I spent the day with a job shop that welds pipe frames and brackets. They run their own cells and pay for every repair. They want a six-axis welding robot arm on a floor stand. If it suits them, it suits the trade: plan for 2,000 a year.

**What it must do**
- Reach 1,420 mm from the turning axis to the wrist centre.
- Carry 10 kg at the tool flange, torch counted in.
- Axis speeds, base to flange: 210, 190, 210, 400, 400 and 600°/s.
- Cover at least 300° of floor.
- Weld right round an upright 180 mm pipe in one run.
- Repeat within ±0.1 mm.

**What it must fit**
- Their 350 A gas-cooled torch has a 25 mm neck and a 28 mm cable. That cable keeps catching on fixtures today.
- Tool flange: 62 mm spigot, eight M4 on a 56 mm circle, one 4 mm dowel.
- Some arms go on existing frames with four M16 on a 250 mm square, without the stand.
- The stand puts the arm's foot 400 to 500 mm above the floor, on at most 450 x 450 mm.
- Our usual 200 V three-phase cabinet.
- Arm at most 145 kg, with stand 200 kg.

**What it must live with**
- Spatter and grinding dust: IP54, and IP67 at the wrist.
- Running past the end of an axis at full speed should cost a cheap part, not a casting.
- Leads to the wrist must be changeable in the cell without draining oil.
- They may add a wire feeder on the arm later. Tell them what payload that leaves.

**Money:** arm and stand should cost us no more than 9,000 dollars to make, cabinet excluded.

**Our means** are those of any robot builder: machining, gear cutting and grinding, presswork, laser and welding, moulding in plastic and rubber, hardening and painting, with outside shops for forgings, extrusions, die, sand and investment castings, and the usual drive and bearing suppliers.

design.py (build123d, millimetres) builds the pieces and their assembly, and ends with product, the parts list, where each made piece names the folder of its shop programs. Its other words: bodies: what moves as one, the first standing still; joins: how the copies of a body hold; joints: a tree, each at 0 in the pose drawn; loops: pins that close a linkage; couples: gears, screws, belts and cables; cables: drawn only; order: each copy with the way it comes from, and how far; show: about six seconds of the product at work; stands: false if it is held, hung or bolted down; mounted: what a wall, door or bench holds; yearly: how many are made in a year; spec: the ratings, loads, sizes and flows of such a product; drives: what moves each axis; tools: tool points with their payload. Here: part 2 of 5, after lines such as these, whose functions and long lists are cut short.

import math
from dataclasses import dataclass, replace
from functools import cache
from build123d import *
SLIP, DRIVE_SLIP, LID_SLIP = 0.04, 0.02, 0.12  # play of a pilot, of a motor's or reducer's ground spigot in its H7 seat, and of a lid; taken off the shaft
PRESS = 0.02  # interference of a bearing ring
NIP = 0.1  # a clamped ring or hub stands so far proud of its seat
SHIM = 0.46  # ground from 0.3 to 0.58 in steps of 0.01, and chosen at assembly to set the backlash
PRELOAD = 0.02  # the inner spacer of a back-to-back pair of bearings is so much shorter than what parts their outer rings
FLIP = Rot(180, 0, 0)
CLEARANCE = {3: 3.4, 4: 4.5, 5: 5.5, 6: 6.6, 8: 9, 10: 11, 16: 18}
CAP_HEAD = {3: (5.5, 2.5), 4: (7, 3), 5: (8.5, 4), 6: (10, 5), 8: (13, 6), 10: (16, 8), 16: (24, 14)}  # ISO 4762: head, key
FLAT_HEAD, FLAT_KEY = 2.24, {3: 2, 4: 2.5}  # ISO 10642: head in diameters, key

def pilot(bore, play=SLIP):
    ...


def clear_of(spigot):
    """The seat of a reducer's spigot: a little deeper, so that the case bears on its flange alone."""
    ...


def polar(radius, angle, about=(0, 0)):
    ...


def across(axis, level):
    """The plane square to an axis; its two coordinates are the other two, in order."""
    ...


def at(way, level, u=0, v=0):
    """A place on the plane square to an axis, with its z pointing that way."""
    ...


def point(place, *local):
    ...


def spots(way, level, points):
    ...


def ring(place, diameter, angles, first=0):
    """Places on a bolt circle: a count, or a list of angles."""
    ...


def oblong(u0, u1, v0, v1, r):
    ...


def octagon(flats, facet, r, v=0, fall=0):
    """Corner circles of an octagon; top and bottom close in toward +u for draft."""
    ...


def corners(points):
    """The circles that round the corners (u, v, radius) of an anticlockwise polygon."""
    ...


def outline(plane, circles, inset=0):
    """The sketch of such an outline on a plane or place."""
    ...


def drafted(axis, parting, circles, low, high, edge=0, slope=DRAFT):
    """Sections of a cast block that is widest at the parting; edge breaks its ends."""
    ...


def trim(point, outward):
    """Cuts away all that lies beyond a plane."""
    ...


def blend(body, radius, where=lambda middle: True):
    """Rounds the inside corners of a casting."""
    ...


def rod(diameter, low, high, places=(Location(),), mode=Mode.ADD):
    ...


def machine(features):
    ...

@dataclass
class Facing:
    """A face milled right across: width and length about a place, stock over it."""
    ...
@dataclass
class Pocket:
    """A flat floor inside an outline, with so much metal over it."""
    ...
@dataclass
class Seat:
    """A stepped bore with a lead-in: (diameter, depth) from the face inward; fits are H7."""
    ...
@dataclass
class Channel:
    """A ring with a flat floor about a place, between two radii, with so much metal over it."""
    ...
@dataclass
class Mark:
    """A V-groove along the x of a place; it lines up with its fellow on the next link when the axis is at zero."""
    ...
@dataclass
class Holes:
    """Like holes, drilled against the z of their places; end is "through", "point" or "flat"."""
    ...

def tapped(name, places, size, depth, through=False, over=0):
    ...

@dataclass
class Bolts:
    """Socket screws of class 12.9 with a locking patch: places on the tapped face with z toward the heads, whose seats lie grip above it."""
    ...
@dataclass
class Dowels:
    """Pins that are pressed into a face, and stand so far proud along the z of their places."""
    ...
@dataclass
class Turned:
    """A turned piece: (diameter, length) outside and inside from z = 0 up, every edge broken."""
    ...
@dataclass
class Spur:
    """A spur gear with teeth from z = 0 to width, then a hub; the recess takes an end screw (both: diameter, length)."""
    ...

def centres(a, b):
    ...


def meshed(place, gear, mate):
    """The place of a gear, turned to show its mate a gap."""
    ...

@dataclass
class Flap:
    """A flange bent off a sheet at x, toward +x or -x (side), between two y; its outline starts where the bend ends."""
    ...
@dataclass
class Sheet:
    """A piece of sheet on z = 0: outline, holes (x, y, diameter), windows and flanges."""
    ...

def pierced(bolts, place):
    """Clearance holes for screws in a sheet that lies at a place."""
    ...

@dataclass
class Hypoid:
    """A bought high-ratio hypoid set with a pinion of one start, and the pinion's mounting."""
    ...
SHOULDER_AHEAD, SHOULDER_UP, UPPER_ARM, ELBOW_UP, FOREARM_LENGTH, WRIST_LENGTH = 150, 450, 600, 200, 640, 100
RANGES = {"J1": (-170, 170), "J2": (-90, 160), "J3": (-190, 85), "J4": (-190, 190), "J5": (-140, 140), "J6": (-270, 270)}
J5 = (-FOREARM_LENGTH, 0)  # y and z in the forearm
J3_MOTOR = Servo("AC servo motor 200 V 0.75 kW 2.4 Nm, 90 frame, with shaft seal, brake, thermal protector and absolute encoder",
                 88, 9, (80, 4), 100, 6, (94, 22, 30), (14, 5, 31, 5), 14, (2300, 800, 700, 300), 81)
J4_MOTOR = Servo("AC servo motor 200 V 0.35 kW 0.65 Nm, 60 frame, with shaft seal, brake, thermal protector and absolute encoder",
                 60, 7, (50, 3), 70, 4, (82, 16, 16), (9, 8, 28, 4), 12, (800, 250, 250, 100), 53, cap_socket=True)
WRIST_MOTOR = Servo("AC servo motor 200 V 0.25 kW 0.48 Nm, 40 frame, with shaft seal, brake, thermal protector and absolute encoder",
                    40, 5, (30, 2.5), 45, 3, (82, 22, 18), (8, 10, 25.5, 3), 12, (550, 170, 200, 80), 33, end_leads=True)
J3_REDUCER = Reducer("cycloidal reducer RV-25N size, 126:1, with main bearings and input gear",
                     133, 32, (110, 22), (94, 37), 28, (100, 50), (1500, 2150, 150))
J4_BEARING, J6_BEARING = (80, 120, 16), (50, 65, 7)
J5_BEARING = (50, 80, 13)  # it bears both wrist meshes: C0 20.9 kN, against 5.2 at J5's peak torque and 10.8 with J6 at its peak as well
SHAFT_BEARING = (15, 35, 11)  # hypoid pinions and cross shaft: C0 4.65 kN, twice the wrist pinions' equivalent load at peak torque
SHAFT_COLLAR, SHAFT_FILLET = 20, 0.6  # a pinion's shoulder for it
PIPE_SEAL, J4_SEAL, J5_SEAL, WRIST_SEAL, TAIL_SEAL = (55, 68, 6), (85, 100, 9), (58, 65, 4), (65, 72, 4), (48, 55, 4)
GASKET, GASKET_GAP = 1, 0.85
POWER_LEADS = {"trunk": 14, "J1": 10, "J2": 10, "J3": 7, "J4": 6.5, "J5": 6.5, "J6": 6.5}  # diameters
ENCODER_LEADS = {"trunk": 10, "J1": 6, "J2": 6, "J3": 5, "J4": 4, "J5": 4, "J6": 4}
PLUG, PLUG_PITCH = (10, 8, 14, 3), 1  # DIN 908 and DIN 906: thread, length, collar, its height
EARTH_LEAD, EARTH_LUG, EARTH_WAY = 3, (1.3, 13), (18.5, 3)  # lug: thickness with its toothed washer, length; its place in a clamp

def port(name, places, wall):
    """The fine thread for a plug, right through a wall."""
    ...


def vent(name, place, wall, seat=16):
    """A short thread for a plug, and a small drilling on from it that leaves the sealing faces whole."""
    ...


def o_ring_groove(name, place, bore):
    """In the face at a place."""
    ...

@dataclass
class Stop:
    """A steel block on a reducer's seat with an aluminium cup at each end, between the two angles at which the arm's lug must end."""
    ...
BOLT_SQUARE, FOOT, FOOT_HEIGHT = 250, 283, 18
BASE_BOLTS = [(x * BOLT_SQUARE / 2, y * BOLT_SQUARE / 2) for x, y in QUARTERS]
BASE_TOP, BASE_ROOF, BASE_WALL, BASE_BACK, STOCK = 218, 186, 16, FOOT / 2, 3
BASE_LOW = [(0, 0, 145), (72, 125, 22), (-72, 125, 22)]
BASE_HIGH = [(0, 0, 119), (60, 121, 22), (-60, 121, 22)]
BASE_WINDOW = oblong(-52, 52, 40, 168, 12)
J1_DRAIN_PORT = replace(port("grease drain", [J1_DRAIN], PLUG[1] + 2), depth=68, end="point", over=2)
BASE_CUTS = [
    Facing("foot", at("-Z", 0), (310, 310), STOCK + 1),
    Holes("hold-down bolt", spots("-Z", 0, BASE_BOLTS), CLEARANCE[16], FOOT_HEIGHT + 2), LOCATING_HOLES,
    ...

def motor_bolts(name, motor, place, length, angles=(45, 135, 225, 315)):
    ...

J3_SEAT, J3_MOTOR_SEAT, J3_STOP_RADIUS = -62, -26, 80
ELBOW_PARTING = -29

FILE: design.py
HEAD, HEAD_NOSE, HEAD_FACET = 152, 120, 58
HEAD_BACK, HEAD_WAIST, HEAD_FRONT = -106, -160, -210
HEAD_PAD = ELBOW_UP + HEAD / 2 + 2
GEAR_FACE, GEAR_DEPTH, GEAR_SIDE = 75, 23, 78
J3_PLACE, J3_MOTOR_PLACE = at("-X", J3_SEAT), at("-X", J3_MOTOR_SEAT) * Rot(0, 0, 180)
J3_STOP = Stop("J3", J3_PLACE, J3_STOP_RADIUS, (90 + RANGES["J3"][1], 450 + RANGES["J3"][0]), 22, (16, 13, 16), (8, 30, 18))
J3_VENT = at("+Y", 71, -33.5, 0)
ELBOW_EARS = [polar(72, a) for a in (-35, -110)]
ELBOW_NECK = [(0, 0, 69), (*polar(J3_STOP_RADIUS, 115), 14), (-156, 124, 7), (-160, 82, 7), (-122, -48, -60)]
J4_WHEEL, J4_PINION = Spur(1, 60, 8, 8, (20, 7)), Spur(1, 30, 9, 9, (18, 11.5))
J4_HYPOID = Hypoid(40, (84, 116), 30, 20, -5.29, 3.2, 0.09, 4, SHAFT_BEARING, 26, ELBOW_UP - GEAR_FACE - GEAR_DEPTH, J4_WHEEL)
J4_SHAFT_AT = (J4_HYPOID.offset, -130)
J4_MOTOR_AT = polar(centres(J4_WHEEL, J4_PINION), 111, J4_SHAFT_AT)
J4_PLATE_THICKNESS, GUARD_X = 12, 84
J4_PLATE_PLACE = Pos(0, 0, GEAR_FACE - J4_PLATE_THICKNESS) * Pos(*J4_MOTOR_AT)
J4_MOTOR_PLACE = J4_PLATE_PLACE * Rot(0, 0, 180)
J4_SHAFT_PLACE = meshed(Pos(*J4_SHAFT_AT, GEAR_FACE + GEAR_DEPTH), J4_WHEEL, J4_MOTOR_PLACE)
J4_KEEPER_PLACE = at("-Z", GEAR_FACE + GEAR_DEPTH, *J4_SHAFT_AT)
J4_RETAINER_PLACE = at("+Y", HEAD_WAIST, 0, ELBOW_UP)
REAR_GASKET_PLACE = at("+Y", HEAD_BACK, 0, ELBOW_UP)
REAR_LID_THICKNESS, REAR_SPIGOT = 9.53, 3.2
REAR_LID_PLACE = REAR_GASKET_PLACE * Pos(0, 0, GASKET_GAP - REAR_SPIGOT)
NOSE_PLACE, NOSE_THICKNESS = at("-Y", HEAD_FRONT, 0, ELBOW_UP), 2.66
HEAD_BORE = 140
# The harness branches in a moulded junction on a steel plate. Each of its four sockets has a size of its own, so that no plug fits another,
# and 14 mm lie between neighbouring plugs. The short leads to J3, J4, the tool sockets and earth are moulded in
JUNCTION_PLATE_PLACE, JUNCTION_PLATE_THICKNESS, JUNCTION = at("-X", J3_SEAT, -128, 105), 3.42, (48, 86, 32)
JUNCTION_PLACE = JUNCTION_PLATE_PLACE * Pos(0, 0, JUNCTION_PLATE_THICKNESS)
SOCKET_HEIGHT, SOCKET_THREAD, PLUG_LENGTH, SLEEVE = 12, 8, 34, 5  # the plug's length counts from its socket's mouth
JUNCTION_SOCKETS = {  # thread, poles, and the mouth
    **{name: (size, poles, JUNCTION_PLACE * Pos(0, v, JUNCTION[2] + SOCKET_HEIGHT))
       for name, size, poles, v in (("Power trunk", 30, 23, 24), ("Signal trunk", 27, 28, -24))},
    **{name: (size, poles, JUNCTION_PLACE * at("+X", JUNCTION[0] / 2 + SOCKET_HEIGHT, v, JUNCTION[2] / 2))
       for name, size, poles, v in (("Wrist power", 23, 12, -28), ("Wrist signal", 17, 12, 11))}}
LEADS = {**{name: (POWER_LEADS[name], ENCODER_LEADS[name]) for name in POWER_LEADS}, "tool": (5, 4), "earth": (EARTH_LEAD,)}
WRIST_LEADS = [(joint, row) for row in (0, 1) for joint in ("J5", "J6")]
LEAD_ENDS = {
    **{("trunk", row): JUNCTION_SOCKETS[name][2] * Pos(0, 0, PLUG_LENGTH) for row, name in enumerate(("Power trunk", "Signal trunk"))},
    **{(joint, row): JUNCTION_SOCKETS[name][2] * Pos(side * (LEADS[joint][row] + 1) / 2, 0, PLUG_LENGTH)
       for row, name in enumerate(("Wrist power", "Wrist signal")) for joint, side in (("J5", -1), ("J6", 1))}}
MOULDED_LEADS = {
    ("earth", 0): JUNCTION_PLACE * Pos(19, -38, JUNCTION[2] + SLEEVE),
    **{lead: at("-Z", JUNCTION_PLACE.position.Z - JUNCTION[1] / 2 - SLEEVE, x, y) for lead, x, y in (
        (("J3", 0), -86, -121), (("J3", 1), -74, -133), (("J4", 0), -74, -110), (("J4", 1), -86, -110), (("tool", 0), -74, -121), (("tool", 1), -86, -133))}}
OIL_PLUG, OIL_FILLER = at("+X", HEAD / 2 + 3, -148, 215), at("+Z", HEAD_PAD, -3, -148)
FEEDER_SEAT, SUMP_HOLES = [(-120, 174), (-120, 216)], [(-128, 140), (-163, 140)]
# outline seen from the side, from and to across the arm, and broken edge
TOP_PAD = (oblong(HEAD_WAIST + 2, HEAD_BACK - 2, HEAD_PAD - 14, HEAD_PAD + STOCK, 2), -37, 30, 0)
GEAR_CASE = (oblong(-170, -52, GEAR_FACE - 4.5, 107, 7), ELBOW_PARTING - 6, GEAR_SIDE, 2)
PINION_COLUMN = (oblong(-169, HEAD_BACK - 1, 90, 165, 6), -56, 62, 2)
OIL_SUMP = (oblong(-171, HEAD_BACK - 1.5, 119, 172, 6), ELBOW_PARTING - 4, HEAD / 2 - 1, 2)
FEEDER_BOSS = ([(*p, 11) for p in FEEDER_SEAT], 60, HEAD / 2 + 5, 1)
VENT_BOSS = (oblong(58, J3_VENT.position.Y + 2.5, -10, 10, 3), -44, J3_MOTOR_SEAT + 2, 0)

J3_CASE_BOLTS = Bolts("J3 case bolt", 5, 30, 19, ring(J3_PLACE, 121, 16, 11.25))
J3_CASE_DOWEL = Dowels("J3 case dowel", 6, 16, 9, ring(J3_PLACE * FLIP, 121, [90]))
NOSE_SCREWS = Bolts("Nose plate screw", 3, 8, NOSE_THICKNESS, ring(NOSE_PLACE, 109, 8), countersunk=True)
J3_MOTOR_BOLTS = motor_bolts("J3 motor bolt", J3_MOTOR, J3_MOTOR_PLACE, 16)
J4_MOTOR_BOLTS = motor_bolts("J4 motor bolt", J4_MOTOR, J4_MOTOR_PLACE, 12)
J4_PLATE_BOLTS = Bolts("J4 plate bolt", 5, 16, 6, spots("-Z", GEAR_FACE, [(68, -154), (68, -64), (-8, -154), (-8, -126)]))
J4_KEEPER_SCREWS = Bolts("J4 keeper screw", 4, 12, 4.76, ring(J4_KEEPER_PLACE, 45, 4, 45), countersunk=True)
J4_RETAINER_SCREWS = Bolts("J4 retainer screw", 4, 12, 4.76, ring(J4_RETAINER_PLACE, 129, 16))
REAR_RING = Bolts("Rear lid screw", 4, 14, REAR_LID_THICKNESS - REAR_SPIGOT + GASKET_GAP, ring(REAR_GASKET_PLACE, 151, 8, 112.5))
REAR_LID_SCREWS = replace(REAR_RING, places=REAR_RING.places[:1] + REAR_RING.places[3:])  # the other two also hold the bracket
ELBOW_COVER_SCREWS = Bolts("Elbow cover screw", 4, 12, 3, spots("+X", J3_MOTOR_SEAT, ELBOW_EARS))
JUNCTION_SCREWS = Bolts("Junction screw", 5, 45, JUNCTION_PLATE_THICKNESS + JUNCTION[2], [JUNCTION_PLATE_PLACE * Pos(u, 0) for u in (-16, 16)])
GUARD_THICKNESS = 3.04
GUARD_SCREWS = Bolts("Guard screw", 4, 10, GUARD_THICKNESS, spots("+X", GUARD_X, [(y, GEAR_FACE - 6) for y in (-102, -88)]))
BRACKET_THICKNESS = GUARD_THICKNESS
BRACKET_SCREWS = Bolts("Bracket screw", 4, 16, REAR_RING.grip + BRACKET_THICKNESS, REAR_RING.places[1:3])
LEAD_CLAMP, LEAD_CLAMP_HEIGHT = JUNCTION_PLACE * Pos(82, -9), 24
LEAD_CLAMP_HOLES = [at("+Y", LEAD_CLAMP.position.Y, *point(LEAD_ENDS[lead])[::2]) for lead in WRIST_LEADS]
LEAD_CLAMP_SCREW = Bolts("Lead clamp screw", 4, 30, LEAD_CLAMP_HEIGHT, [LEAD_CLAMP * Pos(0, v) for v in (-6, 9)])
JUNCTION_PLATE = Sheet(JUNCTION_PLATE_THICKNESS, oblong(-JUNCTION[0] / 2, 89, -JUNCTION[1] / 2, 18, 5), pierced(JUNCTION_SCREWS, JUNCTION_PLATE_PLACE))
JUNCTION_PLATE_CUTS = [LEAD_CLAMP_SCREW.within(JUNCTION_PLATE_PLACE).tapped(JUNCTION_PLATE_THICKNESS)]
# A bell mouth on the rear lid, a little narrower than the spindle, keeps the wrist's leads off the spindle's turning edge
LEAD_BUSH_PLACE, BELL_RADIUS = REAR_LID_PLACE * Pos(0, 0, REAR_LID_THICKNESS), 17
LEAD_BUSH = Turned([(88, 3), (64, 12)], [(PIPE_SEAL[0] + 2, 1.5), (48.4, 13.5)], 0.3)
BELL = [(LEAD_BUSH.inside[1][0] / 2 + BELL_RADIUS - math.sqrt(BELL_RADIUS ** 2 - rise ** 2), 3 + rise) for rise in (0, LEAD_BUSH.length - 3)]

LEAD_BUSH_SCREWS = Bolts("Lead bush screw", 3, 8, LEAD_BUSH.outside[0][1], ring(LEAD_BUSH_PLACE, 78, 3, 30))
LEAD_BUSH_CUTS = [LEAD_BUSH_SCREWS.within(LEAD_BUSH_PLACE).clear()]
J4_DOWELS = Dowels("J4 dowel", 4, 12, 5, spots("-Z", GEAR_FACE, [(68, -142), (68, -76)]))
J4_DRAIN = at("-Z", GEAR_FACE - J4_PLATE_THICKNESS, 44, -146)


def pinion_bore(place, hypoid, depth, sunk=0, thread=()):
    _, outside, shim = hypoid.shim
    return Seat("pinion bearings", place, [(outside, sunk + hypoid.span + shim), (max(hypoid.head + 3, SHAFT_COLLAR + 1), depth)], (outside,), thread)


ELBOW_CUTS = [
    Pocket("J3 reducer face", "-X", J3_SEAT, oblong(-185, 100, -100, 142, 12), STOCK + 1),
    Seat("J3 reducer spigot", J3_PLACE, [clear_of(J3_REDUCER.spigot), (J3_MOTOR.spigot[0], J3_MOTOR_SEAT - J3_SEAT + STOCK + 1)], (J3_REDUCER.spigot[0], J3_MOTOR.spigot[0])),
    J3_CASE_BOLTS.tapped(), J3_CASE_DOWEL.slot(J3_PLACE), J3_STOP.bolts.tapped(), JUNCTION_SCREWS.tapped(),
    Pocket("J3 motor face", "+X", J3_MOTOR_SEAT, oblong(-62, 100, -100, 65, 12), STOCK + 1),
    Seat("J3 motor lead-in", J3_MOTOR_PLACE * FLIP, [(J3_MOTOR.spigot[0], 1)]),
    J3_MOTOR_BOLTS.tapped(), ELBOW_COVER_SCREWS.tapped(),
    Holes("oil plug seat", [OIL_PLUG], 18, 0, "flat", 4), port("oil plug", [OIL_PLUG], 15),
    tapped("feeder seat", spots("+X", HEAD / 2 + 5, FEEDER_SEAT), 6, 7), tapped("hose clip seat", spots("+X", OIL_SUMP[2], SUMP_HOLES), 4, 8),
    Pocket("rear face", "+Y", HEAD_BACK, oblong(-95, 100, 121, 295, 12), 6),
    Seat("J4 bearing", REAR_GASKET_PLACE, [(HEAD_BORE, HEAD_BACK - HEAD_WAIST + NIP), (J4_BEARING[1], HEAD_BACK - HEAD_WAIST + J4_BEARING[2]), (104, 74)], (J4_BEARING[1],)),
    J4_RETAINER_SCREWS.tapped(), REAR_RING.tapped(),
    *vent("J3 vent", J3_VENT, 35, seat=13),
    Facing("nose", NOSE_PLACE, (130, 130), 6),
    Seat("J4 seal", NOSE_PLACE, [(J4_SEAL[1], J4_SEAL[2]), (94, 31)], (J4_SEAL[1],)),
    NOSE_SCREWS.tapped(), Mark("J4 zero", NOSE_PLACE * Pos(HEAD_NOSE / 2 - 2, 0), 5),
    Pocket("gear case face", "-Z", GEAR_FACE, oblong(-17.5, 100, -186, -34, 12), 6),
    Pocket("spur gear room", "-Z", GEAR_FACE + GEAR_DEPTH + NIP, [(*J4_SHAFT_AT, 32), (*J4_MOTOR_AT, 18)], GEAR_DEPTH + NIP),
    pinion_bore(J4_KEEPER_PLACE, J4_HYPOID, 50),
    J4_PLATE_BOLTS.tapped(), J4_KEEPER_SCREWS.tapped(), J4_DOWELS.seats(),
    Facing("top pad", at("+Z", HEAD_PAD, -4, -133), (76, 70), 6),
    port("oil filler", [OIL_FILLER], 10),
]
J4_PLATE = oblong(-17 - J4_MOTOR_AT[0], GUARD_X - J4_MOTOR_AT[0], -166 - J4_MOTOR_AT[1], -55 - J4_MOTOR_AT[1], 6)
J4_PLATE_DOWELS = J4_DOWELS.within(J4_PLATE_PLACE)
J4_PLATE_CUTS = [
    Seat("motor spigot", FLIP, [(J4_MOTOR.spigot[0], 4), (34, J4_PLATE_THICKNESS)], (J4_MOTOR.spigot[0],)),
    J4_PLATE_BOLTS.within(J4_PLATE_PLACE).sunk(6), J4_PLATE_BOLTS.within(J4_PLATE_PLACE).clear(),
    J4_MOTOR_BOLTS.within(J4_PLATE_PLACE).tapped(), GUARD_SCREWS.within(J4_PLATE_PLACE).tapped(),
    J4_PLATE_DOWELS.holes([J4_PLATE_DOWELS.places[0] * Pos(0, 0, J4_PLATE_THICKNESS)], 0, J4_PLATE_THICKNESS),
    J4_PLATE_DOWELS.slot(J4_PLATE_DOWELS.places[0], J4_PLATE_THICKNESS),
    port("oil drain", [J4_PLATE_PLACE.inverse() * J4_DRAIN], J4_PLATE_THICKNESS),
]
J4_KEEPER = Sheet(J4_KEEPER_SCREWS.grip, [(0, 0, 29)], [(0, 0, 25)])
J4_KEEPER_CUTS = [J4_KEEPER_SCREWS.within(J4_KEEPER_PLACE).clear()]
NOSE_PLATE = Sheet(NOSE_THICKNESS, octagon(HEAD_NOSE - 1, HEAD_FACET, 5), [(0, 0, J4_SEAL[0] + 3)])  # keeps spatter off the J4 seal
NOSE_PLATE_CUTS = [NOSE_SCREWS.within(NOSE_PLACE).clear()]
J4_RETAINER = Sheet(4.76, [(0, 0, HEAD_BORE / 2 - 0.5)], [(0, 0, 106)])
J4_RETAINER_CUTS = [J4_RETAINER_SCREWS.within(J4_RETAINER_PLACE).clear()]
REAR_GASKET = Sheet(GASKET, octagon(HEAD - 1, HEAD_FACET + 1, 4), [(0, 0, HEAD_BORE), *pierced(REAR_RING, REAR_LID_PLACE)])
REAR_LID = Sheet(REAR_LID_THICKNESS, REAR_GASKET.circles, [(0, 0, PIPE_SEAL[0] + 3)])
REAR_SEAL_DEPTH = PIPE_SEAL[2] + 1
REAR_LID_CUTS = [Channel("round the spigot", at("-Z", REAR_SPIGOT), (pilot(HEAD_BORE, LID_SLIP) / 2, HEAD_BORE / 2 + 22), REAR_SPIGOT),
                 Seat("pipe seal", FLIP, [(PIPE_SEAL[1], REAR_SEAL_DEPTH)], (PIPE_SEAL[1],)),
                 REAR_RING.within(REAR_LID_PLACE).clear_from_seat(), LEAD_BUSH_SCREWS.within(REAR_LID_PLACE).tapped()]
BRACKET_RISE, BRACKET_OUT, BRACKET_HALF, COUPLING_THREAD = 27, 53, 35, 20
BRACKET_PLACE = REAR_LID_PLACE * Plane((-BRACKET_OUT, 0, REAR_LID_THICKNESS), (0, 0, 1), (-1, 0, 0)).location
BRACKET_EYE = BRACKET_OUT - BRACKET_THICKNESS
BRACKET_ARM = [(10, -BRACKET_HALF), (22, -16), (BRACKET_EYE + 16, -16)]  # narrow, to let the wrist's leads pass
BRACKET = Sheet(BRACKET_THICKNESS, oblong(2 * BRACKET_THICKNESS, BRACKET_RISE - BRACKET_THICKNESS, -BRACKET_HALF - 2, BRACKET_HALF + 2, 2), flaps=(
    Flap(2 * BRACKET_THICKNESS, -1, (-BRACKET_HALF, BRACKET_HALF), 90, [(16.5, -BRACKET_HALF), (16.5, BRACKET_HALF)],
         [(p.position.Z - 2 * BRACKET_THICKNESS, p.position.Y, CLEARANCE[4]) for p in BRACKET_SCREWS.within(BRACKET_PLACE).places]),
    Flap(BRACKET_RISE - BRACKET_THICKNESS, 1, (-BRACKET_HALF, BRACKET_HALF), -90,
         BRACKET_ARM + [(s, -v) for s, v in BRACKET_ARM[::-1]], [(BRACKET_EYE, 0, COUPLING_THREAD + 0.5)])))
COUPLING_PLACE = REAR_LID_PLACE * Pos(0, 0, REAR_LID_THICKNESS + BRACKET_RISE)

HOOD_END, HOOD_RADIUS, HOOD_FRONT, HOOD_WALL, HOOD_DRAFT, HOOD_BEVEL = 126, 63, -84, 2.5, 2.5, 11
HOOD_NOTCH = (91, -53)  # x and y of the corner that clears the J4 motor and its guard
HOOD_FACE = at("-Y", HOOD_FRONT, J3_MOTOR_SEAT, 0) * Rot(0, HOOD_DRAFT, 0) * Pos(0, 0, -HOOD_WALL)
HOOD_SCREW = Bolts("Elbow cover front screw", 3, 6, HOOD_WALL, [HOOD_FACE * Pos(129, 14)])
GUARD_PLACE, GUARD_FRONT, GUARD_LOW = Location(across("X", GUARD_X)), -122, -54
GUARD_BACK = (HOOD_FACE.position.Y + (GUARD_X + 2 * GUARD_THICKNESS - HOOD_FACE.position.X) * math.tan(math.radians(HOOD_DRAFT))
              - GUARD_THICKNESS / math.cos(math.radians(HOOD_DRAFT)))
TOOL_SOCKET, SENSOR_SOCKET = (-121, 19, 24), (-98, -19, 12)  # y, z and thread
GUARD = Sheet(GUARD_THICKNESS,
              corners([(GUARD_BACK, GUARD_LOW, 2), (GUARD_BACK, 75, 3), (-110, 75, 3), (-110, 55, 2), (-176, 55, 3), (GUARD_FRONT, -6, 2), (GUARD_FRONT, GUARD_LOW, 2)]),
              [*pierced(GUARD_SCREWS, GUARD_PLACE), *((y, z, d + 0.5) for y, z, d in (TOOL_SOCKET, SENSOR_SOCKET))], flaps=(
                  Flap(GUARD_FRONT, -1, (GUARD_LOW + 2, -10), -90, [(102, GUARD_LOW + 2), (102, 55), (64, 55), (6, -10)]),
                  Flap(GUARD_BACK, 1, (0, 28), 90 - HOOD_DRAFT, [(22, 0), (22, 28)])))
GUARD_CUTS = [HOOD_SCREW.within(GUARD_PLACE).tapped(GUARD_THICKNESS)]

# ---------------------------------------------------------------- forearm
FOREARM_ROOT, FOREARM_MOUTH, FOREARM_END, ROOT_WALL = -214, -418, -492, 24
FOREARM_HALF, FOREARM_INNER, FOREARM_OUTER, J4_BORE = 50, -20, -97, 49
FLANK_EDGE = FOREARM_OUTER + 13
FOREARM_FLANK = [(FLANK_EDGE, FOREARM_HALF, 4), (FOREARM_OUTER, 28, 4), (FOREARM_OUTER - 0.6, 0, 20), (FOREARM_OUTER, -28, 4), (FLANK_EDGE, -FOREARM_HALF, 4)]
FOREARM_SECTION = corners([(22, -FOREARM_HALF, 6), (52, -18, 6), (52.4, 0, 20), (52, 18, 6), (22, FOREARM_HALF, 6), *FOREARM_FLANK])
TUNNEL = [(17, -39, 6), (41, -13, 6), (41, 13, 6), (17, 39, 6), (-11, 39, 6), (0, 0, 24), (-11, -39, 6)]
MOTOR_BAY = oblong(-74, -30, -41.5, 41.5, 4)
CABLE_BAY = corners([(-30, -41.5, 3), (-30, 41.5, 3), (-86, 41.5, 3), (-102, 11, 3), (-102, -11, 3), (-86, -41.5, 3)])
# The torch cable runs through J4 in a conduit, sealed and pinned in a bulkhead that shuts the motor bay off from the open tunnel.
# The wrist's leads lie outside it, and enter the bay through a slit insert. They are threaded with their plugs on, and no oil is let out:
# with the side cover off, the conduit draws out to the rear and frees the spindle's whole bore, and the insert comes out by the window
CONDUIT, BULKHEAD, LEAD_CIRCLE = (33.7, 1.6), (-274, -290), 41.4  # outside and wall; back and front
CONDUIT_SEAT, ROOT_PILOT, INSERT_THICKNESS = BULKHEAD[1] + 2, 57, 8
CONDUIT_SEAL, CONDUIT_HOLE_AT = (33, 42, 4), 5
BAY_BACK, BAY_WIDENS, BAY_STEP, WINDOW_BACK = -240, -385, -432, -243
LEAD_WINDOW = oblong(BULKHEAD[0] + 1, WINDOW_BACK, -31, 31, 6)
SEAM_X, SEAM_ANGLE, SEAM_LENGTH = FOREARM_OUTER + 44, 10, 238
SEAM = Pos(SEAM_X, FOREARM_ROOT) * Rot(0, 0, -SEAM_ANGLE) * Plane((0, 0, 0), (0, -1, 0), (-1, 0, 0)).location
# It is set with thread sealant. Its head seats in the motor bay, and its tip stands free in a hole of the conduit's wall, short of the bore
CONDUIT_SCREW = Bolts("Conduit screw", 4, 14, 0, [Pos(1.2 - CONDUIT[0] / 2, CONDUIT_SEAT + CONDUIT_HOLE_AT) * Rot(0, 0, -SEAM_ANGLE) * at("-X", -14)])
CONDUIT_CUTS = [Holes("screw", [at("-X", -CONDUIT[0] / 2, 0, CONDUIT_HOLE_AT)], CLEARANCE[CONDUIT_SCREW.size], CONDUIT[1] + 1)]
SIDE_COVER_PLACE = SEAM * Pos(0, 0, GASKET_GAP)
SIDE_COVER_RIM = corners([(4, -49.5, 4), (176, -49.5, 20), (SEAM_LENGTH - 1, -32, 7), (SEAM_LENGTH - 1, 32, 7), (176, 49.5, 20), (4, 49.5, 4)])
SIDE_COVER_ROOM = corners([(28, -38, 6), (176, -38, 20), (222, -23, 6), (222, 23, 6), (176, 38, 20), (28, 38, 6)])
SIDE_SPOTS = [*((u, 44.2) for u in (44, 104, 166)), (229, 24)]
SIDE_SCREWS = Bolts("Forearm cover screw", 4, 12, 4, [SEAM * Pos(u, side * v) for u, v in SIDE_SPOTS for side in (1, -1)])
SIDE_GASKET = Sheet(GASKET, SIDE_COVER_RIM, pierced(SIDE_SCREWS, SEAM), [SIDE_COVER_ROOM])
SIDE_COVER_CUTS = [*[Pocket("screw notch", "+Z", SIDE_SCREWS.grip - GASKET_GAP, [(u, side * v, 4.5), (u, side * (v + 14), 4.5)], 26)
                     for u, v in SIDE_SPOTS for side in (1, -1)],
                   SIDE_SCREWS.within(SIDE_COVER_PLACE).clear(),
                   Facing("sealing face", at("-Z", 0, SEAM_LENGTH / 2, 0), (SEAM_LENGTH + 10, 110), STOCK)]
RUB_PLACES = [at("+X", FOREARM_INNER + 0.5, -452, 0) * Rot(-side, 0, 0) * Pos(0, side * 37) for side in (1, -1)]
RUB_SCREWS = Bolts("Rub strip screw", 3, 8, 4, [place * Pos(u, 0) for place in RUB_PLACES for u in (-19, 19)], countersunk=True)
RUB_STRIP = Sheet(RUB_SCREWS.grip + 1, oblong(-27, 27, -8, 8, 3))  # guards the torch cable; the heads lie 1 below its face
RUB_STRIP_CUTS = [Holes(RUB_SCREWS.name, [p * Pos(0, 0, RUB_STRIP.thickness) for p in RUB_SCREWS.within(RUB_PLACES[0]).places[:2]],
                        CLEARANCE[RUB_SCREWS.size], RUB_STRIP.thickness, countersink=FLAT_HEAD * RUB_SCREWS.size + 2)]
SPINDLE_PILOT, SPINDLE_TAIL = 8, 62
SPINDLE_PLACE, SPINDLE_END = at("+Y", FOREARM_ROOT - SPINDLE_PILOT), HEAD_WAIST + SPINDLE_TAIL
SPINDLE = Turned([(pilot(ROOT_PILOT), SPINDLE_PILOT), (J4_SEAL[0], HEAD_WAIST - J4_BEARING[2] - FOREARM_ROOT), (J4_BEARING[0], J4_BEARING[2] - NIP),
                  (PIPE_SEAL[0], SPINDLE_TAIL + NIP)], [(J4_BORE, SPINDLE_END - FOREARM_ROOT + SPINDLE_PILOT)])
# Oil reaches the root along the bolts: one O-ring inside their circle and one outside keep it there.
SPINDLE_GROOVE, SPINDLE_O_RING, ROOT_O_RING = (54.6, 2.5, 2), (54, 1.5), 78
ROOT_PLACE, J4_RING_PLACE, CONDUIT_PLACE = at("+Y", FOREARM_ROOT), at("+Y", HEAD_WAIST), at("+Y", CONDUIT_SEAT)
CONDUIT_LENGTH, ROOT_CIRCLE, KEEP_ANGLES = SPINDLE_END + 8 - CONDUIT_SEAT, 68, (90, 270)
ROOT_BOLTS = Bolts("Forearm bolt", 6, 80, 67, ring(ROOT_PLACE, ROOT_CIRCLE, [a + 36 * k for a in KEEP_ANGLES for k in range(1, 5)]))
# These two hold spindle and forearm together on the bench, and their heads clock the shim and the ring.
SPINDLE_BOLTS = Bolts("Spindle bolt", 6, 65, HEAD_WAIST - FOREARM_ROOT - NIP, ring(ROOT_PLACE, ROOT_CIRCLE, KEEP_ANGLES))
ROOT_DOWEL, HEAD_HOLE = Dowels("Root dowel", 6, 16, 7, ring(ROOT_PLACE, ROOT_CIRCLE, [0])), CAP_HEAD[6][0] + 0.4
SPINDLE_CUTS = [Holes("forearm bolt", [p * FLIP for bolts in (ROOT_BOLTS, SPINDLE_BOLTS) for p in bolts.within(SPINDLE_PLACE).places], 7, HEAD_WAIST - FOREARM_ROOT),
                ROOT_DOWEL.within(SPINDLE_PLACE).mates()]
J4_SHIM = Sheet(SHIM, [(0, 0, 46)], [(0, 0, PIPE_SEAL[0] + 0.6), *pierced(ROOT_BOLTS, J4_RING_PLACE),
                                     *((*polar(ROOT_CIRCLE / 2, a), HEAD_HOLE) for a in KEEP_ANGLES)])
LEAD_SPOTS = [polar(LEAD_CIRCLE / 2, 237 + 22 * k) for k in range(4)]  # x and z: under the conduit at both ends when J4 is at zero

# ---------------------------------------------------------------- wrist body and J5
WRIST_FACE, WRIST_PARTING = -502, -72
WRIST_FLANGE = [(WRIST_PARTING + 2, -554), (-50, -550), (-33, -517), (FOREARM_INNER, -515)]  # x, and its front there
NECK_INNER, J5_FACE, LID_FACE, GEAR_CAVITY = -53, -48, -88, 78
WRIST_NECK = [(FOREARM_OUTER, 48.5, 27), (FLANK_EDGE, 49.8, 49.8), (WRIST_PARTING, 50, 50), (-66, 49.8, 49.8), (NECK_INNER, 48.5, 20)]  # x, barrel radius, half height
WRIST_WHEEL, WRIST_PINION = Spur(0.6, 51, 8, 8, (SHAFT_COLLAR, 12)), Spur(0.6, 25, 9, 8, (13, 7))
SPUR_FLOOR, WRIST_MOUTH = WRIST_FACE - 22, WRIST_FACE - 28  # under the motors' pinions; the back of the hypoid pinions' bearings
# At peak torque the J5 and J6 pinions push with 2.7 and 3.1 kN, which bends their journals with 150 and 200 MPa
J5_HYPOID = Hypoid(41, (63, 76), 24, 15, -4.04, 2, 0.02, 14, SHAFT_BEARING, 56, WRIST_MOUTH - J5[0], WRIST_WHEEL)
J6_HYPOID = replace(J5_HYPOID, ratio=33, ring=(41, 53), offset=-17, head=14, lead=3.45, depth=1.8, play=0.04)
J5_SHAFT_X, J6_SHAFT_X, WRIST_MOTOR_Z = -73.5, -75.5, 20.5  # J6's pinion lies further out, to pass over J5's ring
WRIST_SHAFT_SPOTS = [(J5_SHAFT_X, J5_HYPOID.offset), (J6_SHAFT_X, J6_HYPOID.offset)]
WRIST_MOTOR_SPOTS = [(x + math.sqrt(centres(WRIST_WHEEL, WRIST_PINION) ** 2 - (WRIST_MOTOR_Z - abs(z)) ** 2), math.copysign(WRIST_MOTOR_Z, z))
                     for x, z in WRIST_SHAFT_SPOTS]
WRIST_MOTOR_PLACES = spots("-Y", FOREARM_END, WRIST_MOTOR_SPOTS)
WRIST_SHAFT_PLACES = [meshed(shaft, WRIST_WHEEL, motor) for shaft, motor in zip(spots("-Y", WRIST_MOUTH, WRIST_SHAFT_SPOTS), WRIST_MOTOR_PLACES)]
WRIST_PLATE_PLACE, WRIST_PLATE_THICKNESS = at("-Y", FOREARM_END), FOREARM_END - WRIST_FACE
WRIST_PLATE = corners([(FOREARM_INNER, -FOREARM_HALF, 3), (FOREARM_INNER, FOREARM_HALF, 3), *FOREARM_FLANK[:2], *FOREARM_FLANK[3:]])
WRIST_KEEPER_PLACES = spots("+Y", WRIST_MOUTH, WRIST_SHAFT_SPOTS)
KEEPER_THREAD = (36, 1.5, 8.5)  # diameter, pitch, depth; tapped in the bearings' bore, which leaves 62% of its height
J5_PROUD = 2.5  # the J5 bearing stands so far out of its seat, and centres the retainer with its seal
J5_SHOULDER = (74, 2.2)  # behind its outer ring: bore, thickness
J5_BEARING_PLACE, J5_RETAINER_PLACE, LID_GASKET_PLACE = at("-X", J5_FACE, *J5), at("+X", J5_FACE - J5_PROUD, *J5), at("-X", LID_FACE, *J5)
J5_MARK = at("-Y", J5[0] - 47.5, -66, 0)
LID_SPIGOT = 3
LID_PLACE = LID_GASKET_PLACE * Pos(0, 0, GASKET_GAP - LID_SPIGOT)
LID_PLUG = Pos(10, -26, PLUG[1])
LID_PORTS = [Pos(u, v, PLUG[1] + 2.5) for u, v in ((-13, -25), (31, 2), (-29, 5), (-14, 28))]  # vent, level and drain in each attitude of the wrist

WRIST_BOLTS = Bolts("Wrist bolt", 5, 30, 20, spots("-Y", FOREARM_END, [(-25.5, z) for z in (-44, -32, 32, 44)]))
WRIST_TIE_BOLTS = Bolts("Wrist tie bolt", 6, 80, 68, [at("+Y", WRIST_FACE, -86.5, 4)])
WRIST_MOTOR_BOLTS = Bolts("Wrist motor screw", 3, 10, WRIST_MOTOR.flange,
                          [p for place in WRIST_MOTOR_PLACES for p in ring(place * FLIP, WRIST_MOTOR.bolt_circle, (45, 225))])
WRIST_PLATE_SCREWS = Bolts("Wrist plate screw", 4, 12, 5, spots("+Y", WRIST_FACE, [(-56, -44.5), (-56, 44.5)]))
WRIST_DOWEL_SPOTS = [(-44, -45.5), (-44, 45.5)]
WRIST_DOWELS = Dowels("Wrist dowel", 4, 24, 17, spots("+Y", WRIST_FACE, WRIST_DOWEL_SPOTS))
J5_RETAINER_SCREWS = Bolts("J5 retainer screw", 4, 12, 3.8, ring(J5_RETAINER_PLACE, 89, 8, 22.5))
LID_SCREWS = Bolts("Wrist lid screw", 4, 12, 4, ring(LID_GASKET_PLACE, 87, 6))

FOREARM_CUTS = [
    Pocket("cover seat", "+Z", 0, oblong(-25, SEAM_LENGTH, -70, 70, 12), STOCK + 1, SEAM), SIDE_SCREWS.tapped(),
    CONDUIT_SCREW.sunk(STOCK + 1), CONDUIT_SCREW.tapped(),
    Facing("root", ROOT_PLACE, (130, 110), 5),
    Seat("spindle pilot", ROOT_PLACE, [(ROOT_PILOT, FOREARM_ROOT - WINDOW_BACK + 2)], (ROOT_PILOT,)),
    Seat("conduit", at("+Y", BULKHEAD[0]), [CONDUIT_SEAL[1:], (CONDUIT[0] + 0.3, BULKHEAD[0] - CONDUIT_SEAT), (31, BULKHEAD[0] - BULKHEAD[1] + 1)], (CONDUIT_SEAL[1],)),
    o_ring_groove("root O-ring", ROOT_PLACE, ROOT_O_RING), ROOT_BOLTS.tapped(), SPINDLE_BOLTS.tapped(), ROOT_DOWEL.seats(),
    Mark("J4 zero", ROOT_PLACE * Pos(FOREARM_HALF - 3, 0), 7),
    WRIST_TIE_BOLTS.sunk(4),
    Facing("wrist face", at("-Y", FOREARM_END, -56, 0), (90, 110), 5), Pocket("motor mouth", "-Y", FOREARM_END + 7, MOTOR_BAY, 7),
    WRIST_BOLTS.tapped(), WRIST_DOWELS.holes(spots("-Y", FOREARM_END, WRIST_DOWEL_SPOTS), 8, 0), WRIST_TIE_BOLTS.clear_from_seat(40),
]
FOREARM_JIG_HOLES = [replace(WRIST_TIE_BOLTS.clear(), depth=30), RUB_SCREWS.tapped()]
WRIST_PLATE_CUTS = [
    *[Seat("motor spigot", WRIST_PLATE_PLACE.inverse() * p * FLIP, [(WRIST_MOTOR.spigot[0], 3), (22, WRIST_PLATE_THICKNESS)], (WRIST_MOTOR.spigot[0],))
      for p in WRIST_MOTOR_PLACES],
    *[Holes(bolts.name, spots("-Z", 0, [point(p)[::2] for p in bolts.places]), CLEARANCE[bolts.size], WRIST_PLATE_THICKNESS) for bolts in (WRIST_BOLTS, WRIST_TIE_BOLTS)],
    WRIST_PLATE_SCREWS.within(WRIST_PLATE_PLACE).sunk(5), WRIST_PLATE_SCREWS.within(WRIST_PLATE_PLACE).clear(),
    WRIST_MOTOR_BOLTS.within(WRIST_PLATE_PLACE).tapped(), WRIST_DOWELS.holes(spots("-Z", 0, WRIST_DOWEL_SPOTS), 0, WRIST_PLATE_THICKNESS),
]
WRIST_BODY_CUTS = [
    Facing("joint face", at("+Y", WRIST_FACE, -56, 0), (90, 110), 5),
    *[Pocket("spur gear room", "+Y", SPUR_FLOOR, [(*motor, 10.5), (*shaft, KEEPER_THREAD[0] / 2 + 0.3)], WRIST_FACE - SPUR_FLOOR)
      for motor, shaft in zip(WRIST_MOTOR_SPOTS, WRIST_SHAFT_SPOTS)],
    *[pinion_bore(place, J5_HYPOID, 98, SPUR_FLOOR - WRIST_MOUTH, KEEPER_THREAD) for place in spots("+Y", SPUR_FLOOR, WRIST_SHAFT_SPOTS)],
    WRIST_TIE_BOLTS.tapped(), WRIST_PLATE_SCREWS.tapped(), WRIST_DOWELS.seats(),
    Pocket("bearing face", "+X", J5_FACE - J5_PROUD - NIP, [(*J5, 52)], STOCK + 1),
    Seat("J5 bearing", J5_RETAINER_PLACE, [(J5_BEARING[1], J5_BEARING[2] - J5_PROUD), (J5_SHOULDER[0], J5_BEARING[2] + 1)], (J5_BEARING[1],)), J5_RETAINER_SCREWS.tapped(),
    Pocket("zero mark flat", "+Z", 0, oblong(-4, 22, -6, 6, 4), STOCK, J5_MARK), Mark("J5 zero", J5_MARK, 17),
    Pocket("lid seat", "-X", LID_FACE, [(*J5, 51)], LID_FACE - FOREARM_OUTER + 1),
    Seat("ring gear room", LID_GASKET_PLACE, [(GEAR_CAVITY, J5_FACE - J5_BEARING[2] - J5_SHOULDER[1] - LID_FACE)]), LID_SCREWS.tapped(),
    Pocket("bolt ledge", "+X", -31, oblong(-548, FOREARM_END - WRIST_BOLTS.grip, -64, 64, 10), 12),
    Holes("wrist bolt", [p * at("-Z", WRIST_PLATE_THICKNESS) for p in WRIST_BOLTS.places], CLEARANCE[5], 15),
]
# A threaded ring clamps the outer rings of each pinion's bearings all round, and bears its rearward thrust
WRIST_KEEPER = Turned([(KEEPER_THREAD[0], 8)], [(24, 8)])
WRIST_KEEPER_CUTS = [Holes("pin socket", ring(Pos(0, 0, WRIST_KEEPER.length), 29.5, 4), 3, 3, "point")]
J5_RETAINER = Turned([(99, J5_PROUD + J5_SEAL[2] + 1.5)], [(J5_BEARING[1], J5_PROUD), (J5_SHOULDER[0], 1.5), J5_SEAL[1:]])
J5_RETAINER_CUTS = [J5_RETAINER_SCREWS.within(J5_RETAINER_PLACE).sunk(4.2), J5_RETAINER_SCREWS.within(J5_RETAINER_PLACE).clear()]

LID = Turned([(GEAR_CAVITY - 0.3, LID_SPIGOT), (98, 8)], [], bevel=5)
LID_CUTS = [LID_SCREWS.within(LID_PLACE).sunk(5), LID_SCREWS.within(LID_PLACE).clear(),
            Holes("oil plug seat", [LID_PLUG], 20, 0, "flat", 3), port("oil plug", [LID_PLUG], PLUG[1]),
            replace(port("oil port", LID_PORTS, LID.length - 0.5), over=0.5)]
LID_GASKET = Sheet(GASKET, [(0, 0, 49)], [(0, 0, GEAR_CAVITY), *pierced(LID_SCREWS, LID_PLACE)])


def spacer(inside, outside, length):
    """Ground to the length that preloads a pair of bearings."""
    return Turned([(outside, length)], [(inside, length)], 0.3)


def spacers(hypoid):
    bore, outside, width = hypoid.bearing
    gap = hypoid.span - 2 * width
    return {"inner": spacer(bore + 0.2, bore + 5, gap - PRELOAD), "outer": spacer(outside - 6, outside - 0.1, gap)}


SPACERS = {(joint, side): piece for joint, hypoid in (("J4", J4_HYPOID), ("wrist", J5_HYPOID)) for side, piece in spacers(hypoid).items()}

# ---------------------------------------------------------------- wrist housing and J6
HUB_FACE, DISC_FACE, DISC_RADIUS, HOUSING_PARTING = -37, -20.5, 50, -30
BLOCK_BACK, BLOCK_STEP, BLOCK_FACE, BLOCK_HALF, BLOCK_LIP = -19.5, -42, -58, 49, -51
BLOCK_COLLAR = [(BLOCK_LIP, 43), (HOUSING_PARTING, BLOCK_HALF + 0.5), (24, BLOCK_HALF + 0.5), (BLOCK_HALF, 26)]  # x, half height
BLOCK_NECK = [(HUB_FACE - 1, 38), (HOUSING_PARTING, 41), (20, 41), (BLOCK_HALF - 2, 19)]
BEVEL_ROOM, J6_SPIGOT, TAIL_SEAT = 81, 70, at("-Y", -30.5)
HUB_PLACE = at("+X", J5_FACE - J5_BEARING[2] + NIP)
CROSS_SEAT, CROSS_PROUD = (SHAFT_BEARING[1] - PRESS, SHAFT_BEARING[2]), 2.5  # the outer bearing stands out of the hub, and centres the J5 ring
J6_SEAT = (J6_BEARING[1] - 0.03, J6_BEARING[2])  # still tight when the aluminium is warm
J6_SPREAD = 0.04  # the tight fits push the pair's inner rings so much further apart
HUB = Turned([(J5_BEARING[0], J5_BEARING[2] - NIP), (J5_SEAL[0], 6), (2 * DISC_RADIUS, 5), (pilot(BEVEL_ROOM), 1.5)],
             [(CROSS_SEAT[0], CROSS_SEAT[1] - CROSS_PROUD), (30, 6 - NIP), CROSS_SEAT])
J5_RING_PLACE, J6_RING_PLACE = at("-X", J5_FACE - J5_BEARING[2]), HUB_PLACE * at("-Z", -CROSS_PROUD)
J6_HOUSING_PLACE, J6_BARREL = at("-Y", BLOCK_FACE + 4), 85
J6_HOUSING = Turned([(pilot(J6_SPIGOT), 4), (96, 6), (J6_BARREL, 24), (77.5, 2)],
                    [J6_SEAT, (60, 15), J6_SEAT, (68, 3), (WRIST_SEAL[1], WRIST_SEAL[2])])
J6_PLUG, J6_MARK_SIDE = at("+Z", J6_BARREL / 2 - 0.5, 0, -69.5), Rot(0, 0, -22.5)
FLANGE_BORE, FLANGE_SPIGOT, FLANGE_CIRCLE = 44, 62, 56  # hollow-wrist tool flange: 62 h6 spigot, 8 x M4 on 56, 4 H7 dowel
LINER_SEAT, LINER_PROUD = (47, 1.6), 1.5  # the insulator shuts the liner's collar into this recess; its tail stands out behind
TOOL_FLANGE = Turned([(TAIL_SEAL[0], 7), (J6_BEARING[0] + PRESS / 2, 50), (54, 1), (WRIST_SEAL[0], 8), (FLANGE_SPIGOT - 0.02, 8)],
                     [(FLANGE_BORE, 74 - LINER_SEAT[1]), LINER_SEAT], nose=0.7)
TOOL_FLANGE_PLACE = Pos(0, 0, -TOOL_FLANGE.length)
LINER = Turned([(LINER_SEAT[0] - 0.2, LINER_SEAT[1] - NIP), (FLANGE_BORE + 0.08, TOOL_FLANGE.inside[0][1] + LINER_PROUD)],
               [(41, TOOL_FLANGE.length + LINER_PROUD - NIP)], 0.6)  # keeps the torch cable off the flange's steel
J5_RING_CIRCLE = (J5_BEARING[0] + SHAFT_BEARING[1]) / 2
J5_RING_SCREWS = Bolts("J5 ring screw", 4, 12, 4, ring(J5_RING_PLACE, J5_RING_CIRCLE, 8), countersunk=True)
J5_RING_DOWELS = Dowels("J5 ring dowel", 4, 12, J5_RING_SCREWS.grip, ring(J5_RING_PLACE, J5_RING_CIRCLE, 2, 22.5))
HOUSING_SCREWS = Bolts("Wrist housing screw", 4, 18, 13.5, ring(at("+X", HUB_FACE), 92, [-110, -66, -22, 22, 66, 110]))
J6_SCREWS = Bolts("J6 housing screw", 4, 14, 6, ring(at("-Y", BLOCK_FACE), 86, [36 * k for k in range(-4, 5)]))
# They keep the threads of the seat for a seam sensor clean.
LIP_SCREWS = Bolts("Lip screw", 4, 6, 0, spots("-Y", BLOCK_FACE, [(x, side * z) for side in (1, -1) for x, z in ((-44, 37), (-33, 43))]))
# A black half ring round the torch cable's entry takes the spatter that falls past it.
SPATTER_LEVEL = BLOCK_BACK - STOCK
SPATTER_PLACE = at("+Y", SPATTER_LEVEL)
SPATTER_SCREWS = Bolts("Spatter guard screw", 3, 8, NOSE_THICKNESS, spots("+Y", SPATTER_LEVEL, [(7.5 * k - 3.5, side * 37) for side in (1, -1) for k in range(3)]))
SPATTER_HALF = [(26, 13, 8), (13, 35.5, 5), (-5.5, 38.5, 2), (-5.5, 28, 2)]
SPATTER_GUARD = Sheet(SPATTER_SCREWS.grip, [*SPATTER_HALF, (0, 0, -26), *((u, -v, r) for u, v, r in SPATTER_HALF[::-1])])
SPATTER_GUARD_CUTS = [SPATTER_SCREWS.within(SPATTER_PLACE).clear()]
J5_SHIM = Sheet(SHIM, [(0, 0, J5_SEAL[0] / 2)], [(0, 0, SHAFT_BEARING[1] + 0.6), *pierced(J5_RING_SCREWS, J5_RING_PLACE),
                                       *((*point(p)[:2], CLEARANCE[4]) for p in J5_RING_DOWELS.within(J5_RING_PLACE).places)])
CROSS_SHIM = Sheet(SHIM, [(0, 0, 10.5)], [(0, 0, SHAFT_BEARING[0] + 0.3)])
CROSS_SPACER = spacer(SHAFT_BEARING[0] + 0.2, SHAFT_COLLAR, HUB.inside[1][1] - PRELOAD)
J6_SHIM = Sheet(SHIM, [(0, 0, 27.3)], [(0, 0, J6_BEARING[0] + 0.3)])
J6_SPACER = spacer(J6_BEARING[0] + 0.2, J6_BEARING[0] + 4, J6_HOUSING.inside[1][1] + J6_SPREAD - PRELOAD)  # the bevel is shrunk on under load to close it
HUB_CUTS = [J5_RING_SCREWS.within(HUB_PLACE).tapped(), J5_RING_DOWELS.within(HUB_PLACE).seats(), HOUSING_SCREWS.within(HUB_PLACE).tapped(5)]
HOUSING_CUTS = [
    Pocket("hub face", "-X", HUB_FACE, [(0, 0, DISC_RADIUS + 1)], HUB_FACE - BLOCK_LIP + 1),
    Seat("bevel gear room", at("-X", HUB_FACE), [(BEVEL_ROOM, 7.5)], (BEVEL_ROOM,)),
    Channel("room for the bevel's teeth", at("-X", HUB_FACE + 10.5), (30.5, BEVEL_ROOM / 2 - 1), 3),
    Facing("J6 face", at("-Y", BLOCK_FACE), (120, 110), 4),
    Seat("J6 spigot", at("-Y", BLOCK_FACE), [(J6_SPIGOT, TAIL_SEAT.position.Y - BLOCK_FACE)], (J6_SPIGOT,)),
    Seat("tail seal and cable bore", TAIL_SEAT, [TAIL_SEAL[1:], (TAIL_SEAL[0] + 1, BLOCK_BACK - TAIL_SEAT.position.Y + 0.5)], (TAIL_SEAL[1],)),
    J6_SCREWS.tapped(), LIP_SCREWS.tapped(), Mark("J5 zero", at("-Y", BLOCK_FACE, BLOCK_LIP - 1, 0), 4),
    Pocket("guard seat", "+Y", SPATTER_LEVEL, oblong(-8.5, 60, -54, 54, 10), STOCK), SPATTER_SCREWS.tapped(),
    replace(HOUSING_SCREWS.sunk(4), diameter=9.5), HOUSING_SCREWS.clear_from_seat(DISC_FACE - HUB_FACE),
]
J6_HOUSING_CUTS = [J6_SCREWS.within(J6_HOUSING_PLACE).sunk(24), J6_SCREWS.within(J6_HOUSING_PLACE).clear(),
                   Mark("J6 zero", J6_MARK_SIDE * Pos(-J6_BARREL / 2 + 2, 0, J6_HOUSING.length), 2.5)]
J6_PORT = replace(port("oil plug", [J6_HOUSING_PLACE.inverse() * J6_PLUG], 13), over=1)
FLANGE_DOWEL = Dowels("Flange dowel", 4, 12, 6, ring(Pos(), FLANGE_CIRCLE - 2, [22.5]))
TOOL_FLANGE_CUTS = [tapped("tool screw", ring(TOOL_FLANGE_PLACE.inverse(), FLANGE_CIRCLE, 8), 4, 8), FLANGE_DOWEL.within(TOOL_FLANGE_PLACE).seats()]
J6_DIMPLE = Holes("J6 zero", [J6_MARK_SIDE * at("-X", -FLANGE_SPIGOT / 2, 0, TOOL_FLANGE.length - 5)], 1.5, 0.5, "flat", 0.5)

# ---------------------------------------------------------------- torch and its mount
TORCH, TORCH_STRAIGHT, TORCH_BEND, TORCH_NOZZLE, TORCH_CABLE = 25, 150, 22, 48, 28
MOUNT_DISC, INSULATOR_THICKNESS, MOUNT_PLATE, MOUNT_HEIGHT, CLAMP_HALF, CLAMP_GAP = 78, 10, 7, 43, 30, 2
INSULATOR_PLACE, MOUNT_PLACE = Pos(0, 0, -2), Pos(0, 0, INSULATOR_THICKNESS)
MOUNT_PILOT = 42
INSULATOR = Turned([(MOUNT_DISC, INSULATOR_THICKNESS + 2), (pilot(MOUNT_PILOT), 3)], [(FLANGE_SPIGOT + 0.05, 2), (36, INSULATOR_THICKNESS + 3)])
MOUNT_DOWEL = Dowels("Mount dowel", 4, 8, 4, ring(MOUNT_PLACE, FLANGE_CIRCLE, [-22.5]))
TORCH_PIN = Dowels("Torch pin", 5, 20, 3, [MOUNT_PLACE * at("-X", TORCH / 2, 0, 25.5)])  # sets the torch's depth and the way its neck points
INSULATOR_SCREWS = Bolts("Insulator screw", 4, 10, 4, ring(Pos(), FLANGE_CIRCLE, 4, 45))
MOUNT_SCREWS = Bolts("Mount screw", 4, 16, MOUNT_PLATE, ring(MOUNT_PLACE, 69, 4))
CLAMP_SCREWS = Bolts("Clamp screw", 5, 25, 16, spots("-X", 0, [(y, INSULATOR_THICKNESS + z) for y in (-19, 19) for z in (16, 35)]))
CAP_PLACE, CAP_HEIGHT = MOUNT_PLACE * Pos(0, 0, MOUNT_PLATE + 1), MOUNT_HEIGHT - MOUNT_PLATE - 1
INSULATOR_CUTS = [INSULATOR_SCREWS.within(INSULATOR_PLACE).sunk(6), INSULATOR_SCREWS.within(INSULATOR_PLACE).clear(),
                  MOUNT_SCREWS.within(INSULATOR_PLACE).tapped(INSULATOR_THICKNESS + 2), MOUNT_DOWEL.within(INSULATOR_PLACE).seats(),
                  FLANGE_DOWEL.within(INSULATOR_PLACE * MOUNT_PLACE.inverse()).seats(INSULATOR_THICKNESS)]
MOUNT_BLOCK = corners([(0, -CLAMP_HALF, 2), (CLAMP_HALF, -CLAMP_HALF, 10), (CLAMP_HALF, CLAMP_HALF, 10), (0, CLAMP_HALF, 2)])
CAP_BLOCK = corners([(-CLAMP_HALF, -CLAMP_HALF, 22), (-CLAMP_GAP, -CLAMP_HALF, 2), (-CLAMP_GAP, CLAMP_HALF, 2), (-CLAMP_HALF, CLAMP_HALF, 22)])
MOUNT_CUTS = [Seat("torch bore", Pos(0, 0, MOUNT_HEIGHT), [(TORCH, MOUNT_HEIGHT)], (TORCH,)),
              Seat("pilot and relief", FLIP, [(MOUNT_PILOT, 3.5), (TORCH + 8, MOUNT_PLATE + 1)], (MOUNT_PILOT,)),
              MOUNT_SCREWS.within(MOUNT_PLACE).clear_from_seat(), MOUNT_DOWEL.within(MOUNT_PLACE).mates()]
MOUNT_JIG_HOLES = [CLAMP_SCREWS.within(MOUNT_PLACE).tapped(), replace(TORCH_PIN.within(MOUNT_PLACE).seats(CLAMP_HALF - TORCH / 2), over=1)]
CAP_CUTS = [Seat("torch bore", Pos(0, 0, CAP_HEIGHT), [(TORCH, CAP_HEIGHT)], (TORCH,)),
            CLAMP_SCREWS.within(CAP_PLACE).sunk(CLAMP_HALF - CLAMP_SCREWS.grip), CLAMP_SCREWS.within(CAP_PLACE).clear()]
TORCH_RADIUS = 60
NOZZLE_PLACE = Pos(-TORCH_RADIUS, 0, TORCH_STRAIGHT) * Rot(0, -TORCH_BEND, 0) * Pos(TORCH_RADIUS, 0, 0)


# ================================================================ castings
@cache
def base_body():
    with BuildPart() as body:
        loft([outline(across("Z", -STOCK), BASE_LOW), outline(across("Z", BASE_TOP - 3), BASE_HIGH),
              outline(across("Z", BASE_TOP + STOCK), BASE_HIGH, 5)], ruled=True)
        for x, y in BASE_BOLTS:  # hold-down lugs
            loft(drafted("Z", -STOCK, [(x, y, (FOOT - BOLT_SQUARE) / 2), (x / 2, y / 2, 52)], -STOCK, FOOT_HEIGHT + 2, 1.5), ruled=True)
        blend(body, 4)
    return body.part


@cache
def base_room():
    with BuildPart() as room:
        loft([outline(across("Z", -STOCK - 1), BASE_LOW, BASE_WALL), outline(across("Z", BASE_TOP), BASE_HIGH, BASE_WALL)], ruled=True)
        trim((0, 0, BASE_ROOF), (0, 0, 1))
        fillet(room.faces().sort_by(Axis.Z)[-1].edges(), 3)
        trim((0, BASE_BACK - BASE_WALL, 0), (0, 1, 0))
        rod(46, BASE_ROOF - 1, BASE_TOP + STOCK + 1)
        extrude(outline(across("Y", BASE_BACK - 20), BASE_WINDOW), 30, dir=(0, 1, 0))
    return room.part


def make_base():
    with BuildPart() as piece:
        add(base_body())
        add(base_room(), mode=Mode.SUBTRACT)
        machine([*BASE_CUTS, J1_DRAIN_PORT])
    return piece.part
